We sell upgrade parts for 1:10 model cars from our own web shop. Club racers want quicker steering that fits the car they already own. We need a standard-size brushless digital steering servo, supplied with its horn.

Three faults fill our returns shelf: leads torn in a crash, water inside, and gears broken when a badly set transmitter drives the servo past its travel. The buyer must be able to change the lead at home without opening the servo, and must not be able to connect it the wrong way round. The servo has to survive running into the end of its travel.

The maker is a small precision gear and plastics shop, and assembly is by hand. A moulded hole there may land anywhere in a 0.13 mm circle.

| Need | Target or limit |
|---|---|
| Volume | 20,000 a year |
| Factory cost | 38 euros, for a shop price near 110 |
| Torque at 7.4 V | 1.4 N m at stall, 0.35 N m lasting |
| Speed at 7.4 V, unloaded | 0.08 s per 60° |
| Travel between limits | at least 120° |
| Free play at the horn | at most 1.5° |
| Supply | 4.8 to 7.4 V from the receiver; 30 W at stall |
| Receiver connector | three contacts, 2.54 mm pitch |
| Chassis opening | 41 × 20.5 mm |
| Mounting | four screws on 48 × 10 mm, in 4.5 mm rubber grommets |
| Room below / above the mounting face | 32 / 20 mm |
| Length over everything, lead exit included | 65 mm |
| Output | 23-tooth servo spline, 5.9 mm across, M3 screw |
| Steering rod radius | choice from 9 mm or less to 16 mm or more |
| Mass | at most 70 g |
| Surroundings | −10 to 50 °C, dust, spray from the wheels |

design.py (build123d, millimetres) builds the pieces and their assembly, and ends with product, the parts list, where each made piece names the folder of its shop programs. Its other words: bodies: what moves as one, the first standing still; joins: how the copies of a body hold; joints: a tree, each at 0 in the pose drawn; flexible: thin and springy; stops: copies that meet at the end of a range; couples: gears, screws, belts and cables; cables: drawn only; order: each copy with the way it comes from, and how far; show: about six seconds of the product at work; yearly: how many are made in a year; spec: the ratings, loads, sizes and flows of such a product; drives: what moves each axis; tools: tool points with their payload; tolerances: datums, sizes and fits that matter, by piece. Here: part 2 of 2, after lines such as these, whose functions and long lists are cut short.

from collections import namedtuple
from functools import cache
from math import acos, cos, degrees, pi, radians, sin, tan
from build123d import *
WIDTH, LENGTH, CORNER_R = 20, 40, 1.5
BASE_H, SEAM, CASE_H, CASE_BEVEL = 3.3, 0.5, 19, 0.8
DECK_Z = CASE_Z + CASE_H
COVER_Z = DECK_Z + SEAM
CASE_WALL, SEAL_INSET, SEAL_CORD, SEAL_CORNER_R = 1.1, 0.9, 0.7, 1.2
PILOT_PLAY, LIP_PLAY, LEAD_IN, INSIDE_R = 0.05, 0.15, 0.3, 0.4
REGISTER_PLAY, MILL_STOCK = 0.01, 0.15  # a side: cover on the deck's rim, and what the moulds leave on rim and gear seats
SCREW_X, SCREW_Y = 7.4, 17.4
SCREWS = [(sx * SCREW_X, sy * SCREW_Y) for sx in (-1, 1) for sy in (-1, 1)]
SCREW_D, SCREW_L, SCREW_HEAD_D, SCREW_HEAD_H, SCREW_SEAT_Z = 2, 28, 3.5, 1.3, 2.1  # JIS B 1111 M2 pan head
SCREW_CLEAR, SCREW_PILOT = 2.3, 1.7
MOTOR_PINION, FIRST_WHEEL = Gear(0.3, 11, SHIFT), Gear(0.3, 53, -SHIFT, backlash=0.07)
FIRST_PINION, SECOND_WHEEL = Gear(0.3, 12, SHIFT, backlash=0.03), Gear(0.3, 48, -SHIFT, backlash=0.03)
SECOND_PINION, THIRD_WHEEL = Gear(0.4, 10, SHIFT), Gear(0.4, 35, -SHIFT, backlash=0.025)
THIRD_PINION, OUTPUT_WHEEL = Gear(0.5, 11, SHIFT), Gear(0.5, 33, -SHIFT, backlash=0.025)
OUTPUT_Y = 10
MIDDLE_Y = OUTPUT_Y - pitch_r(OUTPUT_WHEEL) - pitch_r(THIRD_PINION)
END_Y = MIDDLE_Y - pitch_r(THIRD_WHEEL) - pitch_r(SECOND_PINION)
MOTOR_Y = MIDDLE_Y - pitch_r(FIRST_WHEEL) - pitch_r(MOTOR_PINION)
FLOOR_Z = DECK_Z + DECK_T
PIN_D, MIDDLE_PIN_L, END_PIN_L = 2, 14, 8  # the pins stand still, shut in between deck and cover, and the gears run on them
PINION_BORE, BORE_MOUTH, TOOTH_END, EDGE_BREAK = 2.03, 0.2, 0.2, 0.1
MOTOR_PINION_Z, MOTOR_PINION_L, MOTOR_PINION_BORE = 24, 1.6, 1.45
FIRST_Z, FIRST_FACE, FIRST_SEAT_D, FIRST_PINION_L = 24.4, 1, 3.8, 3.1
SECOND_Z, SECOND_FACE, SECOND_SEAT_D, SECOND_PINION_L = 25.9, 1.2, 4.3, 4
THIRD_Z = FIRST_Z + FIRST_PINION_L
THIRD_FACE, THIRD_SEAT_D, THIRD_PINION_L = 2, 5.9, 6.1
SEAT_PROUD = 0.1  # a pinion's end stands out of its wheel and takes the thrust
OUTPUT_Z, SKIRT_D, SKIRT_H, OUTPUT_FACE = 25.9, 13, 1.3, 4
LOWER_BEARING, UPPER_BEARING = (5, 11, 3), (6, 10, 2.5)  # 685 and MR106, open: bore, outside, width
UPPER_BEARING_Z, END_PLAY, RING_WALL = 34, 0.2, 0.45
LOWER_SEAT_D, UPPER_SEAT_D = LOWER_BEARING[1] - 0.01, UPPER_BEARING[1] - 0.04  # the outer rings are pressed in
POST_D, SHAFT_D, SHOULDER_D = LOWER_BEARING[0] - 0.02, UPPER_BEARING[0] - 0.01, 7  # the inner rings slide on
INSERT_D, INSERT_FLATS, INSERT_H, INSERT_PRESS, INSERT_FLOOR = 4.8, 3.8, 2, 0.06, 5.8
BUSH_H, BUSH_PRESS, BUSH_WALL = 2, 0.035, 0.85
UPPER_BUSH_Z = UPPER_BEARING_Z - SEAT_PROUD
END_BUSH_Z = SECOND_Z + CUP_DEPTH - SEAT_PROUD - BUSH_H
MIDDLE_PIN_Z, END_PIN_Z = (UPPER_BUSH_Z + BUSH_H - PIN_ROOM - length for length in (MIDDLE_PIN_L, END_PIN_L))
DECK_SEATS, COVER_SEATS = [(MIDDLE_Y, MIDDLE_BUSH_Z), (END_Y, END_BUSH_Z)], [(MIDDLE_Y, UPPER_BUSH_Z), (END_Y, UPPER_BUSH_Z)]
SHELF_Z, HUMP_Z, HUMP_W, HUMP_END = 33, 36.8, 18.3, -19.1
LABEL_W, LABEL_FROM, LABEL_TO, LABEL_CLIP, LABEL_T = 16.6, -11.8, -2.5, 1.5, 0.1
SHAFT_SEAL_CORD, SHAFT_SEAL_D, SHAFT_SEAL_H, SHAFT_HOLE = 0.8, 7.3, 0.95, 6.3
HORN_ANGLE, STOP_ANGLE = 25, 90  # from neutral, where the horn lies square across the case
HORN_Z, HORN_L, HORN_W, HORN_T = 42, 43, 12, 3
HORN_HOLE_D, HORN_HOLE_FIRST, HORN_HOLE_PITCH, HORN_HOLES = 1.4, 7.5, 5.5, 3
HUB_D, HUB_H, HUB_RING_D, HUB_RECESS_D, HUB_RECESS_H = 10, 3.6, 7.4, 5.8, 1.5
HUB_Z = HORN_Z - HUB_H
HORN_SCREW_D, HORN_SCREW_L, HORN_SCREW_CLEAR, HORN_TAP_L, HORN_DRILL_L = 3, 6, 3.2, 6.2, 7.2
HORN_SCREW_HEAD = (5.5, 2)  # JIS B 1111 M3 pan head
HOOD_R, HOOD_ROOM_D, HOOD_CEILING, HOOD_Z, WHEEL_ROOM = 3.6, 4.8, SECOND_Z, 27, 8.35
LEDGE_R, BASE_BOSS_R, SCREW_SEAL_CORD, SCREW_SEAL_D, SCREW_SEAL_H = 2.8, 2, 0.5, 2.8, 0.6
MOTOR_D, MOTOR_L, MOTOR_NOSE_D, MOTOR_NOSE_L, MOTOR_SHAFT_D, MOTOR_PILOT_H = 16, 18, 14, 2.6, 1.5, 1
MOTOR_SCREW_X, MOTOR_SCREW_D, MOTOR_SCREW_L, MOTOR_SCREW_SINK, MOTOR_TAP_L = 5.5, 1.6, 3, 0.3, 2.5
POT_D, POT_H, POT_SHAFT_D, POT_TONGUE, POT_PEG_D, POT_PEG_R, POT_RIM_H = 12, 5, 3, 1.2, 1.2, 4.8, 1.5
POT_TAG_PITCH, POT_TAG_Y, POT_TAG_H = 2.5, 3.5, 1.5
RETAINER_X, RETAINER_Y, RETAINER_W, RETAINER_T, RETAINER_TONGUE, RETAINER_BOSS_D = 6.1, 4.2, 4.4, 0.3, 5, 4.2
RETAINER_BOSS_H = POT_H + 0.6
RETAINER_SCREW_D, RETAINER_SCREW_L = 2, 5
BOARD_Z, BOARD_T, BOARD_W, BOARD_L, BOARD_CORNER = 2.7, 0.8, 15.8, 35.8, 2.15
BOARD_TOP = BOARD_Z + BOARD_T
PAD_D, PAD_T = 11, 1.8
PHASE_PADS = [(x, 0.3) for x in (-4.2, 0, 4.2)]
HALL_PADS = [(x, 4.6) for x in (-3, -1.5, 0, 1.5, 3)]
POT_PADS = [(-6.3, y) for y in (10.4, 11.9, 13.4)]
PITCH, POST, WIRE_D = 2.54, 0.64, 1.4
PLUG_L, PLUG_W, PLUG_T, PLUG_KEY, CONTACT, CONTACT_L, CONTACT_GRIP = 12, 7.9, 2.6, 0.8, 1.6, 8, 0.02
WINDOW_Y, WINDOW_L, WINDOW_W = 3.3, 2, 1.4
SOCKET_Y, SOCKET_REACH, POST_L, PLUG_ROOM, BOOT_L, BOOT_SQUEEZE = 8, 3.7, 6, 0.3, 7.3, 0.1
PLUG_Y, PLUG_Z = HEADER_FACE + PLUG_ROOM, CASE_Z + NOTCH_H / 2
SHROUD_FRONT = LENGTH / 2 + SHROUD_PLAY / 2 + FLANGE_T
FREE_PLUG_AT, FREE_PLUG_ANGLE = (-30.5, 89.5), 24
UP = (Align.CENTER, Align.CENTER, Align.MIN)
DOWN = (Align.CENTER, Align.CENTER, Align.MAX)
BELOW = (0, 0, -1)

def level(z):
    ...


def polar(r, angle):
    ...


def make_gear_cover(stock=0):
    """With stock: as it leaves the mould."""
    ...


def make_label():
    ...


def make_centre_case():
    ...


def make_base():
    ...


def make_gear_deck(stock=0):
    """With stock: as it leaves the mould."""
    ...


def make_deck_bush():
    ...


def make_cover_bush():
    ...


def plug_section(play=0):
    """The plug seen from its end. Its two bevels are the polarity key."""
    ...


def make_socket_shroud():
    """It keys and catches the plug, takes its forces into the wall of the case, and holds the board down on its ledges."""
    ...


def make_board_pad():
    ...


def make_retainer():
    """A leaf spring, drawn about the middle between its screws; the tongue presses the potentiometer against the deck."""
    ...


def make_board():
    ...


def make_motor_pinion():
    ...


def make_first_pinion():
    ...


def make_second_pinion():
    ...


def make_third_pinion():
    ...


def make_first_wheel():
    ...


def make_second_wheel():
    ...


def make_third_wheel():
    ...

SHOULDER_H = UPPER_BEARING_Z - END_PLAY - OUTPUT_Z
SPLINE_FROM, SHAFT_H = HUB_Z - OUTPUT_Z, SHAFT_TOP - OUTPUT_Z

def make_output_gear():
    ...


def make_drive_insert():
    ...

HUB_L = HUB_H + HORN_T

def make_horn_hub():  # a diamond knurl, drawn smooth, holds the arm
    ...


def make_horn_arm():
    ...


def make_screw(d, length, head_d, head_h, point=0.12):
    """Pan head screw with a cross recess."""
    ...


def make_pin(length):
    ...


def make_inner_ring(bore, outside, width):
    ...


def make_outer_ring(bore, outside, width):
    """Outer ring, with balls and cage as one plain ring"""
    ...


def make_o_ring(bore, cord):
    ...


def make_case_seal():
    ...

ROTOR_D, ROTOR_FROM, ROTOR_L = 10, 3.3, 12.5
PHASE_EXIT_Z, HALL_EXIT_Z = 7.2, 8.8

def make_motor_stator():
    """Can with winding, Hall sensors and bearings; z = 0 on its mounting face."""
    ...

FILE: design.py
def make_motor_rotor():
    with BuildPart() as rotor:
        top = MOTOR_PINION_Z + MOTOR_PINION_L - DECK_Z
        with Locations((0, 0, top)):
            Cylinder(MOTOR_SHAFT_D / 2, top + MOTOR_L - 0.3, align=DOWN)
        chamfer(rotor.edges().sort_by(Axis.Z)[-1], EDGE_BREAK)
        with Locations((0, 0, -ROTOR_FROM)):
            Cylinder(ROTOR_D / 2, ROTOR_L, align=DOWN)
    return rotor.part


def make_pot_body():
    """z = 0 on the face that lies against the deck."""
    with BuildPart() as body:
        Cylinder(POT_D / 2, POT_H, align=DOWN)
        chamfer(body.edges().filter_by(GeomType.CIRCLE), LEAD_IN)
        with Locations((0, POT_PEG_R)):
            Cylinder(POT_PEG_D / 2, 1, align=UP)
        Cylinder(POT_SHAFT_D / 2 + 0.02, POT_H - 1, align=DOWN, mode=Mode.SUBTRACT)
        with Locations((0, POT_TAG_Y, -POT_H)), GridLocations(POT_TAG_PITCH, 0, 3, 1):
            Box(1, 0.3, POT_TAG_H, align=DOWN)
    return body.part


def make_pot_shaft():
    with BuildPart() as shaft:
        flats, top = OUTPUT_Z + LOWER_BEARING[2] - DECK_Z, OUTPUT_Z + INSERT_FLOOR - 0.3 - DECK_Z
        with Locations((0, 0, top)):
            Cylinder(POT_SHAFT_D / 2, top + POT_H - 1, align=DOWN)
        with Locations((0, 0, flats)), GridLocations(0, POT_TONGUE + POT_SHAFT_D, 1, 2):
            Box(POT_SHAFT_D, POT_SHAFT_D, top - flats, align=UP, mode=Mode.SUBTRACT)
        chamfer(shaft.edges().group_by(Axis.Z)[-1].filter_by(GeomType.LINE), LEAD_IN)
    return shaft.part


SOCKET_RISE = PLUG_Z - BOARD_TOP


def make_socket():
    """Insulator of the right-angle pin header; the origin lies on the board, at the middle leg."""
    with BuildPart() as socket:
        with Locations((0, SOCKET_REACH - PITCH / 2)):
            Box(3 * PITCH, PITCH, SOCKET_RISE + PITCH / 2, align=UP)
        with Locations((0, SOCKET_REACH, SOCKET_RISE)), GridLocations(PITCH, 0, 3, 1):
            Box(POST, 2 * PITCH, POST, mode=Mode.SUBTRACT)
    return socket.part


def make_socket_pin():
    with BuildPart() as pin:
        with Locations((0, 0, SOCKET_RISE + POST / 2)):
            Box(POST, POST, SOCKET_RISE + POST / 2 + BOARD_T + 0.5, align=DOWN)
        with Locations((0, 0, SOCKET_RISE)):
            Box(POST, SOCKET_REACH + POST_L, POST, align=(Align.CENTER, Align.MIN, Align.CENTER))
    return pin.part


def make_plug():
    """Housing, from its mouth at y = 0 to the wires at +y."""
    along = (Align.CENTER, Align.MIN, Align.CENTER)
    with BuildPart() as plug:
        extrude(Plane.XZ * plug_section(), -PLUG_L)
        with GridLocations(PITCH, 0, 3, 1):
            Box(1, PLUG_L, 1, align=along, mode=Mode.SUBTRACT)
            with Locations((0, 0.8)):
                Box(CONTACT, PLUG_L, CONTACT, align=along, mode=Mode.SUBTRACT)
            with Locations((0, WINDOW_Y, PLUG_T / 2)):
                Box(WINDOW_W, WINDOW_L, PLUG_T, align=along, mode=Mode.SUBTRACT)  # windows of the latches
    return plug.part


def make_contact():
    along = (Align.CENTER, Align.MIN, Align.CENTER)
    with BuildPart() as contact:
        Box(CONTACT, CONTACT_L, CONTACT, align=along)
        Box(POST - CONTACT_GRIP, POST_L, POST - CONTACT_GRIP, align=along, mode=Mode.SUBTRACT)
    return contact.part


def make_boot():
    """Strain relief on the servo's end of the lead, which shuts on the shroud; z along the wires."""
    grip = PLUG_Y + PLUG_L - SHROUD_FRONT + BOOT_SQUEEZE
    with BuildPart() as boot:
        with BuildSketch(level(-grip)):
            RectangleRounded(PLUG_W + 2, PLUG_T + 2, 0.8)
        extrude(amount=grip + 1)
        with BuildSketch(level(1)):
            RectangleRounded(PLUG_W + 2, PLUG_T + 2, 0.8)
        with BuildSketch(level(BOOT_L - grip)):
            RectangleRounded(3 * WIRE_D + 2, WIRE_D + 2, 0.8)
        loft()
        Box(PLUG_W, PLUG_T, grip, align=DOWN, mode=Mode.SUBTRACT)
        with BuildSketch():
            Rectangle(PLUG_W - 0.5, CONTACT)
        with BuildSketch(level(BOOT_L - grip)):
            Rectangle(3 * WIRE_D + 0.4, CONTACT)
        loft(mode=Mode.SUBTRACT)
    return boot.part


# ---------------------------------------------------------------- places
def meshed(gear, angle, mate, toward):
    """The angle of mate, which lies in the direction toward from gear."""
    return toward + 180 - (angle - toward) * gear.teeth / mate.teeth + 180 / mate.teeth


THIRD_ANGLE = meshed(OUTPUT_WHEEL, HORN_ANGLE, THIRD_PINION, -90)
SECOND_ANGLE = meshed(THIRD_WHEEL, THIRD_ANGLE, SECOND_PINION, -90)
FIRST_ANGLE = meshed(SECOND_WHEEL, SECOND_ANGLE, FIRST_PINION, 90)
MOTOR_ANGLE = meshed(FIRST_WHEEL, FIRST_ANGLE, MOTOR_PINION, -90)
SERVO_PLUG = Pos(0, PLUG_Y, PLUG_Z)
FREE_PLUG = Pos(*FREE_PLUG_AT, PLUG_W / 2) * Rot(0, 0, FREE_PLUG_ANGLE - 90) * Rot(0, 90, 0)


def on_axis(y, z, angle=0):
    return Pos(0, y, z) * Rot(0, 0, angle)


if __name__ == "__main__":
    deck_bush, cover_bush = make_deck_bush(), make_cover_bush()
    case_seal, plug, contact, socket_pin = make_case_seal(), make_plug(), make_contact(), make_socket_pin()
    case_screw, screw_seal = make_screw(SCREW_D, SCREW_L, SCREW_HEAD_D, SCREW_HEAD_H), make_o_ring(SCREW_D, SCREW_SEAL_CORD)
    motor_screw, retainer_screw = make_screw(MOTOR_SCREW_D, MOTOR_SCREW_L, 3.2, 1.3), make_screw(RETAINER_SCREW_D, RETAINER_SCREW_L, 3.8, 1.66, 0.8)
    flip = Rot(180, 0, 0)
    assembly = Compound(children=[
        Location() * make_centre_case(),  # Centre case-1
        Location() * make_gear_cover(),  # Gear cover-1
        Location() * make_base(),  # Base-1
        Location() * make_gear_deck(),  # Gear deck-1
        Pos(0, 0, HUMP_Z - LABEL_T) * make_label(),  # Label-1
        *[Pos(0, 0, z + SEAM / 2) * case_seal for z in (BASE_H, DECK_Z)],  # Case seal
        *[Pos(x, y, SCREW_SEAT_Z) * flip * case_screw for x, y in SCREWS],  # Case screw
        *[Pos(x, y, SCREW_SEAT_Z + SCREW_SEAL_H / 2) * screw_seal for x, y in SCREWS],  # Screw seal
        *[on_axis(y, z) * deck_bush for y, z in DECK_SEATS],  # Deck bush
        *[on_axis(y, z) * cover_bush for y, z in COVER_SEATS],  # Cover bush
        on_axis(MIDDLE_Y, MIDDLE_PIN_Z) * make_pin(MIDDLE_PIN_L),  # Middle pin-1
        on_axis(END_Y, END_PIN_Z) * make_pin(END_PIN_L),  # End pin-1
        on_axis(MOTOR_Y, DECK_Z) * make_motor_stator(),  # Motor stator-1
        on_axis(MOTOR_Y, DECK_Z) * make_motor_rotor(),  # Motor rotor-1
        *[Pos(x, MOTOR_Y, FLOOR_Z - MOTOR_SCREW_SINK) * motor_screw for x in (-MOTOR_SCREW_X, MOTOR_SCREW_X)],  # Motor screw, thread lock
        on_axis(MOTOR_Y, MOTOR_PINION_Z, MOTOR_ANGLE) * make_motor_pinion(),  # Motor pinion-1
        on_axis(MIDDLE_Y, FIRST_Z, FIRST_ANGLE) * make_first_pinion(),  # First pinion-1
        on_axis(MIDDLE_Y, FIRST_Z + SEAT_PROUD, FIRST_ANGLE) * make_first_wheel(),  # First wheel-1
        on_axis(END_Y, END_BUSH_Z + BUSH_H, SECOND_ANGLE) * make_second_pinion(),  # Second pinion-1
        on_axis(END_Y, SECOND_Z, SECOND_ANGLE) * make_second_wheel(),  # Second wheel-1
        on_axis(MIDDLE_Y, THIRD_Z + THIRD_PINION_L + SEAT_PROUD, THIRD_ANGLE) * flip * make_third_pinion(),  # Third pinion-1
        on_axis(MIDDLE_Y, THIRD_Z + THIRD_PINION_L - THIRD_FACE, THIRD_ANGLE) * make_third_wheel(),  # Third wheel-1
        on_axis(OUTPUT_Y, OUTPUT_Z, HORN_ANGLE) * make_output_gear(),  # Output gear-1
        on_axis(OUTPUT_Y, OUTPUT_Z + INSERT_FLOOR - INSERT_H, HORN_ANGLE) * make_drive_insert(),  # Drive insert-1
        on_axis(OUTPUT_Y, OUTPUT_Z) * make_inner_ring(*LOWER_BEARING),  # Lower bearing inner ring-1
        on_axis(OUTPUT_Y, OUTPUT_Z) * make_outer_ring(*LOWER_BEARING),  # Lower bearing outer ring-1
        on_axis(OUTPUT_Y, UPPER_BEARING_Z) * make_inner_ring(*UPPER_BEARING),  # Upper bearing inner ring-1
        on_axis(OUTPUT_Y, UPPER_BEARING_Z) * make_outer_ring(*UPPER_BEARING),  # Upper bearing outer ring-1
        on_axis(OUTPUT_Y, UPPER_BEARING_Z + UPPER_BEARING[2] + SHAFT_SEAL_H / 2) * make_o_ring(UPPER_BEARING[0], SHAFT_SEAL_CORD),  # Shaft seal-1
        on_axis(OUTPUT_Y, HUB_Z, HORN_ANGLE) * make_horn_hub(),  # Horn hub-1
        on_axis(OUTPUT_Y, HORN_Z, HORN_ANGLE) * make_horn_arm(),  # Horn arm-1
        on_axis(OUTPUT_Y, HUB_Z + HUB_L - HUB_RECESS_H, HORN_ANGLE) * make_screw(HORN_SCREW_D, HORN_SCREW_L, *HORN_SCREW_HEAD),  # Horn screw, thread lock-1
        on_axis(OUTPUT_Y, DECK_Z) * make_pot_body(),  # Potentiometer body-1
        on_axis(OUTPUT_Y, DECK_Z, HORN_ANGLE) * make_pot_shaft(),  # Potentiometer shaft-1
        Pos(0, RETAINER_Y, DECK_Z - RETAINER_BOSS_H - RETAINER_T) * make_retainer(),  # Retainer-1
        *[Pos(x, RETAINER_Y, DECK_Z - RETAINER_BOSS_H - RETAINER_T) * flip * retainer_screw for x in (-RETAINER_X, RETAINER_X)],  # Retainer screw
        Pos(0, 0, BOARD_Z) * make_board(),  # Board-1
        on_axis(MOTOR_Y, DECK_Z - MOTOR_L - PAD_T) * make_board_pad(),  # Board pad-1
        Pos(0, SOCKET_Y, BOARD_TOP) * make_socket(),  # Lead socket-1
        *[Pos(k * PITCH, SOCKET_Y, BOARD_TOP) * socket_pin for k in (-1, 0, 1)],  # Socket pin
        Location() * make_socket_shroud(),  # Socket shroud-1
        *[place * plug for place in (SERVO_PLUG, FREE_PLUG)],  # Plug housing
        *[place * Pos(k * PITCH, 0.8) * contact for place in (SERVO_PLUG, FREE_PLUG) for k in (-1, 0, 1)],  # Plug contact
        SERVO_PLUG * Pos(0, PLUG_L) * Rot(-90, 0, 0) * make_boot(),  # Plug boot-1
    ])


# ---------------------------------------------------------------- wires
LEAD_PATH = [  # the middle wire, and how far the ribbon has turned on edge
    (0, 28.8, PLUG_Z, 0), (2.2, 35.5, 4.7, 40), (5.6, 46.5, 4.5, 70), (7.1, 59.5, 3.7, 85), (9, 72.5, 2.8, 90), (11, 83.5, 2.4, 90), (11.6, 91, 2.4, 90), (9.8, 96.5, 2.4, 90), (5, 98.3, 2.4, 90),
    (-1, 96, 2.4, 90), (-8, 91.5, 2.4, 90), (-17.5, 86.3, 2.4, 90), (-27.5, 82.5, 2.4, 90), (-33.5, 80, 3, 90), (-35.5, 75.5, 5, 90), (-31, 72.5, 7.5, 90), (-23, 76, 7.5, 90),
    (-13.5, 80, 7.5, 90), (-5, 85.5, 7.5, 90), (-2, 91, 7, 90), (-3.5, 96.5, 6.5, 90), (-8.5, 99, 5.5, 90), (-14, 97.2, 4.3, 90)]


def fixed(point, direction):
    return ["case", [round(v, 2) for v in point], [round(v, 3) for v in direction]]


def lead_wire(k, finish):
    """One wire of the ribbon: k is -1, 0 or 1 across it."""
    middle = [Vector(*row[:3]) for row in LEAD_PATH]
    points = [fixed((k * PITCH, PLUG_Y + 0.8 + CONTACT_L, PLUG_Z), (0, 1, 0)), fixed((k * PITCH, PLUG_Y + PLUG_L, PLUG_Z), (0, 1, 0))]
    for i, (point, row) in enumerate(zip(middle, LEAD_PATH)):
        way = (middle[min(i + 1, len(middle) - 1)] - middle[i - 1]).normalized() if i else Vector(0, 1, 0)
        points.append(fixed(point + Vector(cos(radians(row[3])), 0, -sin(radians(row[3]))) * k * WIRE_D, way))
    inward = [-v for v in (*polar(1, FREE_PLUG_ANGLE), 0)]
    points += [fixed((FREE_PLUG * Pos(k * PITCH, y)).position, inward) for y in (PLUG_L, 0.8 + CONTACT_L)]
    return {"d": WIRE_D, "finish": finish, "through": points}


def motor_wire(pad, exit_x, exit_z, loop_r, d, finish):
    """It turns a loop in the bay, so that the board can be drawn out and soldered."""
    x, y = pad
    start, middle = MOTOR_Y + ((MOTOR_D / 2) ** 2 - exit_x ** 2) ** 0.5, (x + exit_x) / 2
    return {"d": d, "finish": finish, "through": [
        fixed((exit_x, start, exit_z), (0, 1, 0)), fixed((exit_x, y + loop_r, exit_z), (0, 1, 0)), fixed((exit_x, y + 2 * loop_r, exit_z + loop_r), (0, 0, 1)),
        fixed((middle, y + loop_r, exit_z + 2 * loop_r), (0, -1, 0)), fixed((x, y, exit_z + loop_r), BELOW), fixed((x, y, BOARD_TOP), BELOW)]}


def pot_wire(k, finish):
    """It swings across the bay and back, for the same slack."""
    tag_x, tag_z, r = k * POT_TAG_PITCH, DECK_Z - POT_H - POT_TAG_H, 2.1
    x, y = POT_PADS[1 - k]
    return {"d": 0.6, "finish": finish, "through": [
        fixed((tag_x, OUTPUT_Y + POT_TAG_Y, tag_z), BELOW), fixed((tag_x + r, (y + OUTPUT_Y + POT_TAG_Y) / 2, tag_z - r), (1, 0, 0)), fixed((tag_x + 2 * r, y, tag_z - 2 * r), BELOW),
        fixed((tag_x + r, y, tag_z - 3 * r), (-1, 0, 0)), fixed((x + r, y, tag_z - 3 * r), (-1, 0, 0)), fixed((x, y, tag_z - 4 * r), BELOW), fixed((x, y, BOARD_TOP), BELOW)]}


def made(folder, material, finish):
    return {"folder": folder, "material": material, "finish": finish}


def hard_pin(length):
    return {"bought": f"dowel pin ISO 8734 {PIN_D} m6 x {length}, hardened and ground", "material": "bearing steel 100Cr6", "finish": "steel", "grams": round(0.0247 * length, 2)}


def put(*copies, way=(0, 0, 1), travel=20):
    return {"put": list(copies), "from": list(way), "travel": travel}


def several(name, count):
    return [f"{name}-{k + 1}" for k in range(count)]


def hinge(name, moves, y, **more):
    return {"name": name, "type": "hinge", "on": "case", "moves": moves, "at": [0, y, OUTPUT_Z], "axis": [0, 0, 1], **more}


def stage(follows, drive, pinion, wheel, between):
    return {"follows": follows, "drive": drive, "ratio": -wheel.teeth / pinion.teeth, "between": between}


def register(play, z):
    """The four sides on which the cover pilots."""
    x, y = (size / 2 - SEAL_INSET + play for size in (WIDTH, LENGTH))
    return [{"at": [*point, z], "place": SEAT_POSITION / 2} for point in ((x, 0), (-x, 0), (0, y), (0, -y))]


SEAT_POSITION, POST_POINT, UPPER_SEAT_POINT = 0.04, [POST_D / 2, OUTPUT_Y, OUTPUT_Z + 1], [UPPER_SEAT_D / 2, OUTPUT_Y, UPPER_BEARING_Z + 1]
STALL_TORQUE, HORN_REACH = 1.4, HORN_HOLE_FIRST + (HORN_HOLES - 1) * HORN_HOLE_PITCH
ROD_POINT = [*(Vector(*polar(HORN_REACH, HORN_ANGLE)) + Vector(0, OUTPUT_Y, HORN_Z + HORN_T / 2))]
MOTOR = "brushless servo motor 16 x 18, 7.4 V, 26000 rpm, 10 mNm at stall, with Hall sensors and knurled shaft"
POT = "potentiometer 5k, 220 degrees, sealed, 12 mm, flatted shaft"
LEAD = "plug-in servo lead, 3 x 22 AWG, 2.54 mm plugs, 5 A peak"
HEADER = "pin header 1 x 3, 2.54 mm, right angle, raised, gold plated, 5 A a pin"
LOWER_BEARING_NAME, UPPER_BEARING_NAME = "ball bearing 685 open 5 x 11 x 3, static rating 280 N", "ball bearing MR106 open 6 x 10 x 2.5, static rating 220 N"
NYLON, GEAR_STEEL, BRASS, ACETAL = "PA6-GF30", "case-hardening steel 16MnCr5", "brass C360", "acetal (POM)"

product = {
    "name": "Brushless digital RC servo, standard size",
    "yearly": 20000,
    "pieces": {
        "Centre case": made("centre_case", "aluminium 6063-T6", "#56555a anodised aluminium"),
        "Gear cover": made("gear_cover", NYLON, "#202124 plastic"),
        "Base": made("base", NYLON, "#7f898b plastic"),
        "Gear deck": made("gear_deck", NYLON, "black plastic"),
        "Label": made("label", "PET", "#2a2a2c plastic"),
        "Deck bush": made("deck_bush", BRASS, "brass"),
        "Cover bush": made("cover_bush", BRASS, "brass"),
        "Motor pinion": made("motor_pinion", BRASS, "brass"),
        "First pinion": made("first_pinion", GEAR_STEEL, "steel"),
        "First wheel": made("first_wheel", "aluminium 7075-T6", "aluminium"),
        "Second pinion": made("second_pinion", GEAR_STEEL, "steel"),
        "Second wheel": made("second_wheel", GEAR_STEEL, "steel"),
        "Third pinion": made("third_pinion", GEAR_STEEL, "steel"),
        "Third wheel": made("third_wheel", GEAR_STEEL, "steel"),
        "Output gear": {**made("output_gear", GEAR_STEEL, "steel"),
                        "threads": [{"male": False, "d": HORN_SCREW_D, "pitch": 0.5, "from": [0, 0, SHAFT_H], "to": [0, 0, SHAFT_H - HORN_TAP_L]}]},
        "Drive insert": made("drive_insert", ACETAL, "white plastic"),
        "Horn hub": made("horn_hub", BRASS, "brass"),
        "Horn arm": made("horn_arm", NYLON, "#1c1c1e plastic"),
        "Retainer": {**made("retainer", "spring steel", "steel"), "flexible": True},
        "Board": made("board", "FR4", "green plastic"),
        "Board pad": made("board_pad", "foam", "dark grey plastic"),
        "Socket shroud": made("socket_shroud", ACETAL, "black plastic"),
        "Case seal": {"bought": "seal ring 33 x 0.7 NBR, stretched round base or deck", "material": "rubber NBR", "finish": "black rubber", "grams": 0.04},
        "Screw seal": {"bought": "ORING 2x0.5"},
        "Shaft seal": {"bought": "ORING 6x0.8"},
        "Case screw": {"bought": "thread-forming pan head screw M2 x 28, cross recess, plain shank 2.0", "material": "steel", "finish": "blackened steel", "grams": 0.7,
                       "threads": [{"male": True, "d": SCREW_D, "pitch": -0.4, "from": [0, 0, 8 - SCREW_L], "to": [0, 0, -SCREW_L]}]},
        "Motor screw, thread lock": {"bought": "ISO7045 M1.6x3"},
        "Retainer screw": {"bought": "TAPPING 2x5"},
        "Horn screw, thread lock": {"bought": "pan head screw JIS B 1111 M3 x 6, cross recess", "material": "steel", "finish": "blackened steel", "grams": 0.55,
                                    "threads": [{"male": True, "d": HORN_SCREW_D, "pitch": 0.5, "from": [0, 0, 0], "to": [0, 0, -HORN_SCREW_L]}]},
        "Middle pin": hard_pin(MIDDLE_PIN_L),
        "End pin": hard_pin(END_PIN_L),
        "Lower bearing inner ring": {"bought": LOWER_BEARING_NAME, "material": "steel", "finish": "steel", "grams": 0.2},
        "Lower bearing outer ring": {"bought": LOWER_BEARING_NAME, "material": "steel", "finish": "steel", "grams": 0.95},
        "Upper bearing inner ring": {"bought": UPPER_BEARING_NAME, "material": "steel", "finish": "steel", "grams": 0.2},
        "Upper bearing outer ring": {"bought": UPPER_BEARING_NAME, "material": "steel", "finish": "steel", "grams": 0.4},
        "Motor stator": {"bought": MOTOR, "material": "steel", "finish": "steel", "grams": 13,
                         "threads": [{"male": False, "d": MOTOR_SCREW_D, "pitch": 0.35, "from": [x, 0, 0], "to": [x, 0, -MOTOR_TAP_L]} for x in (-MOTOR_SCREW_X, MOTOR_SCREW_X)]},
        "Motor rotor": {"bought": MOTOR, "material": "steel", "finish": "steel", "grams": 6},
        "Potentiometer body": {"bought": POT, "material": "PBT-GF30", "finish": "#1f4f9a plastic", "grams": 1.4},
        "Potentiometer shaft": {"bought": POT, "material": "steel", "finish": "steel", "grams": 0.6},
        "Lead socket": {"bought": HEADER, "material": "PBT-GF30", "finish": "black plastic", "grams": 0.1},
        "Socket pin": {"bought": HEADER, "material": "phosphor bronze", "finish": "brass", "grams": 0.05},
        "Plug housing": {"bought": LEAD, "material": "PA6", "finish": "#5548b0 plastic", "grams": 0.2},
        "Plug contact": {"bought": LEAD, "material": "phosphor bronze", "finish": "brass", "grams": 0.06},
        "Plug boot": {"bought": LEAD, "material": "TPE", "finish": "black rubber", "grams": 0.3},
    },
    "bodies": {
        "case": ["Centre case-1"],
        "output": ["Output gear-1", "Drive insert-1", "Lower bearing outer ring-1", "Upper bearing inner ring-1", "Potentiometer shaft-1", "Horn hub-1", "Horn arm-1", "Horn screw, thread lock-1"],
        "third gear": ["Third pinion-1", "Third wheel-1"],
        "second gear": ["Second pinion-1", "Second wheel-1"],
        "first gear": ["First pinion-1", "First wheel-1"],
        "rotor": ["Motor rotor-1", "Motor pinion-1"],
    },
    "joins": [
        *[[bush, "Gear deck-1", "press"] for bush in several("Deck bush", 2)], *[[bush, "Gear cover-1", "press"] for bush in several("Cover bush", 2)],
        ["Upper bearing outer ring-1", "Gear cover-1", "press"], ["Lower bearing outer ring-1", "Output gear-1", "press"],
        ["Drive insert-1", "Output gear-1", "press"], ["Potentiometer body-1", "Gear deck-1", "press"], ["Plug housing-1", "Socket shroud-1", "snap"],
        ["Motor pinion-1", "Motor rotor-1", "press"], ["First pinion-1", "First wheel-1", "press"], ["Second pinion-1", "Second wheel-1", "press"], ["Third pinion-1", "Third wheel-1", "press"],
        ["Horn arm-1", "Horn hub-1", "overmould"], ["Label-1", "Gear cover-1", "glue"], ["Board pad-1", "Motor stator-1", "glue"],
        *[[pin, "Board-1", "solder"] for pin in several("Socket pin", 3)],
        *[[contact, pin, "press"] for contact, pin in zip(several("Plug contact", 3), several("Socket pin", 3))],  # sprung contacts that pull off by hand
    ],
    "joints": [
        hinge("output", "output", OUTPUT_Y, range=[-STOP_ANGLE - HORN_ANGLE, STOP_ANGLE - HORN_ANGLE]),
        hinge("third gear", "third gear", MIDDLE_Y), hinge("second gear", "second gear", END_Y), hinge("first gear", "first gear", MIDDLE_Y), hinge("rotor", "rotor", MOTOR_Y),
    ],
    "stops": [{"joint": "output", "at": side * STOP_ANGLE - HORN_ANGLE, "between": ["Output gear-1", "Gear cover-1"]} for side in (-1, 1)],
    "couples": [
        stage("third gear", "output", THIRD_PINION, OUTPUT_WHEEL, ["Third pinion-1", "Output gear-1"]),
        stage("second gear", "third gear", SECOND_PINION, THIRD_WHEEL, ["Second pinion-1", "Third wheel-1"]),
        stage("first gear", "second gear", FIRST_PINION, SECOND_WHEEL, ["First pinion-1", "Second wheel-1"]),
        stage("rotor", "first gear", MOTOR_PINION, FIRST_WHEEL, ["Motor pinion-1", "First wheel-1"]),
    ],
    # Greased, the train passes 70%: 10 mN m x 202 x 0.7 = 1.4 N m at stall, a quarter of it lasting; 26,000 rpm / 202 = 0.08 s per 60 degrees
    "drives": [{"joint": "output", "by": ["Motor stator-1", "Motor rotor-1"], "rated": 0.35, "peak": STALL_TORQUE, "speed": 750, "brake": False}],
    "tools": [{"on": "Horn arm-1", "at": ROD_POINT, "payload_kg": 1.9}],  # it carries no mass: this is the lasting pull of the rod, 19 N

    # Rails: 4.8 to 7.4 V from the receiver, 4 A at stall, by the red and black wires and the socket; 3.3 V, 30 mA from the board's regulator.
    # Motor: three P- and N-channel half bridges, by three phase wires. Hall sensors: 3.3 V and channels 1 to 3 of one timer, by five wires.
    # Potentiometer: 3.3 V and an analogue input, by three wires. Command pulse: a timer input, by the blue wire.
    # No brake and no stop button: the controller cuts the bridge when the pulses stop, and falls back to 1 A after two seconds of stall.
    "cables": [
        *[lead_wire(k, finish) for k, finish in ((-1, "black plastic"), (0, "#e0303c plastic"), (1, "#2f6fb5 plastic"))],
        *[motor_wire(pad, x, PHASE_EXIT_Z, 2.9, 0.9, f"{colour} plastic") for pad, x, colour in zip(PHASE_PADS, (-5.3, 0.9, 5.3), ("yellow", "orange", "blue"))],
        *[motor_wire(pad, x, HALL_EXIT_Z, 2.3, 0.5, f"{colour} plastic") for pad, x, colour in zip(HALL_PADS, (-3.5, -2.2, -0.8, 2.2, 3.5), ("red", "white", "green", "purple", "black"))],
        *[pot_wire(k, f"{colour} plastic") for k, colour in ((-1, "red"), (0, "yellow"), (1, "green"))],
    ],
    # Grease: 0.3 g of synthetic PAO grease with PTFE, NLGI 2, on both flanks of all four meshes, on pins, pinion bores and thrust faces, in both bearings, on the shaft seal and on the flats of the potentiometer's shaft.
    "order": [
        # each wheel is turned on the cone of its pinion until it drops in, and pressed to the shoulder
        {"group": "first gear", "steps": [{"put": ["First pinion-1"]}, put("First wheel-1", way=BELOW)]},
        {"group": "second gear", "steps": [{"put": ["Second wheel-1"]}, put("Second pinion-1")]},
        {"group": "third gear", "steps": [{"put": ["Third pinion-1"]}, put("Third wheel-1")]},
        # a flat ram presses the pinion on until it meets the end of the shaft
        {"group": "motor", "steps": [{"put": ["Motor stator-1", "Motor rotor-1"]}, put("Motor pinion-1"), put("Board pad-1", way=BELOW)]},
        {"group": "output", "steps": [{"put": ["Output gear-1"]}, put("Drive insert-1", way=BELOW), put("Lower bearing outer ring-1", "Lower bearing inner ring-1", way=BELOW)]},
        {"group": "cover", "steps": [{"put": ["Gear cover-1"]}, put(*several("Cover bush", 2), way=BELOW), put("Shaft seal-1", way=BELOW),
                                     put("Upper bearing outer ring-1", "Upper bearing inner ring-1", way=BELOW), put("Label-1")]},
        {"group": "board", "steps": [{"put": ["Board-1"]}, put("Lead socket-1", *several("Socket pin", 3)), put("Socket shroud-1", way=(0, 1, 0))]},
        {"group": "base", "steps": [{"put": ["Base-1"]}, put("Case seal-1"), put(*several("Screw seal", 4), way=BELOW)]},
        {"group": "horn", "steps": [{"put": ["Horn hub-1"]}, put("Horn arm-1")]},  # the arm is moulded in place
        # the first gear is captive once the middle pin is pushed through it, down to the floor of its hole
        {"group": "deck", "steps": [{"put": ["Gear deck-1"]}, put(*several("Deck bush", 2)), put("@first gear", way=(1, 0, 0)), put("Middle pin-1", "End pin-1"),
                                    put("@motor", way=BELOW), put(*several("Motor screw, thread lock", 2)), put("Potentiometer body-1", "Potentiometer shaft-1", way=BELOW),
                                    put("Retainer-1", way=BELOW), put(*several("Retainer screw", 2), way=BELOW)]},
        {"put": ["Centre case-1"]}, put("@deck", travel=30),
        put("@board", way=BELOW), put("@base", way=BELOW),  # the wires are soldered first, with the board outside the case; silicone beds the shroud in its notch
        put("@second gear"), put("@output"), put("@third gear"), put("Case seal-2", travel=25), put("@cover", travel=25), put(*several("Case screw", 4), way=BELOW, travel=35),
        put("Plug housing-1", *several("Plug contact", 3), "Plug boot-1", way=(0, 1, 0)),
        put("Plug housing-2", *several("Plug contact", 6)[3:]),  # the far plug comes with the near one, on the same lead
        put("@horn"), put("Horn screw, thread lock-1"),
    ],
    "show": [{"move": {"output": angle - HORN_ANGLE}, "seconds": seconds} for angle, seconds in ((0, 0.7), (55, 1), (-55, 1.5), (20, 0.8), (-20, 0.6), (0, 0.6), (HORN_ANGLE, 0.8))],
    # Register and gear seats are milled in one set-up, in the deck and in the cover. The seats of a mesh close by 0.04 at most, and its backlash lasts to 0.06.
    "tolerances": {
        "Gear deck": {"datums": [[SCREW_X, 0, FLOOR_Z], POST_POINT, [0, END_Y, END_BUSH_Z + BUSH_H / 2]],
                      "features": [*[{"at": [0, y, z + BUSH_H / 2], "size": "H8", "position": SEAT_POSITION} for y, z in DECK_SEATS], {"at": POST_POINT, "size": "h8", "position": SEAT_POSITION},
                                   {"at": [0, MOTOR_Y - HOOD_ROOM_D / 2, DECK_Z + 0.5], "position": 0.13}, *register(0, COVER_Z + LEAD_IN)]},
        "Gear cover": {"datums": [[SCREW_X + SCREW_CLEAR / 2, SCREW_Y, FLOOR_Z], UPPER_SEAT_POINT, [0, END_Y, UPPER_BUSH_Z + BUSH_H / 2]],
                       "features": [*[{"at": [0, y, z + BUSH_H / 2], "size": "H8", "position": SEAT_POSITION} for y, z in COVER_SEATS],
                                    {"at": UPPER_SEAT_POINT, "size": "H8", "position": SEAT_POSITION}, *register(REGISTER_PLAY, COVER_Z + LEAD_IN)]},
        "Output gear": {"features": [{"at": [SHAFT_D / 2, 0, SHOULDER_H + 1], "size": "h6"}, {"at": [0, 0, LOWER_BEARING[2] / 2], "size": "H6"}]},
    },
    "spec": {"grams": 62, "volts": 7.4, "watts": 30, "use": "vehicle", "celsius": [-10, 50],
             "loads": [{"joint": "output", "newton_metres": STALL_TORQUE},
                       {"on": "Horn arm-1", "newtons": round(1000 * STALL_TORQUE / HORN_REACH), "way": [*polar(1, HORN_ANGLE + 90), 0], "at": ROD_POINT}]},
}
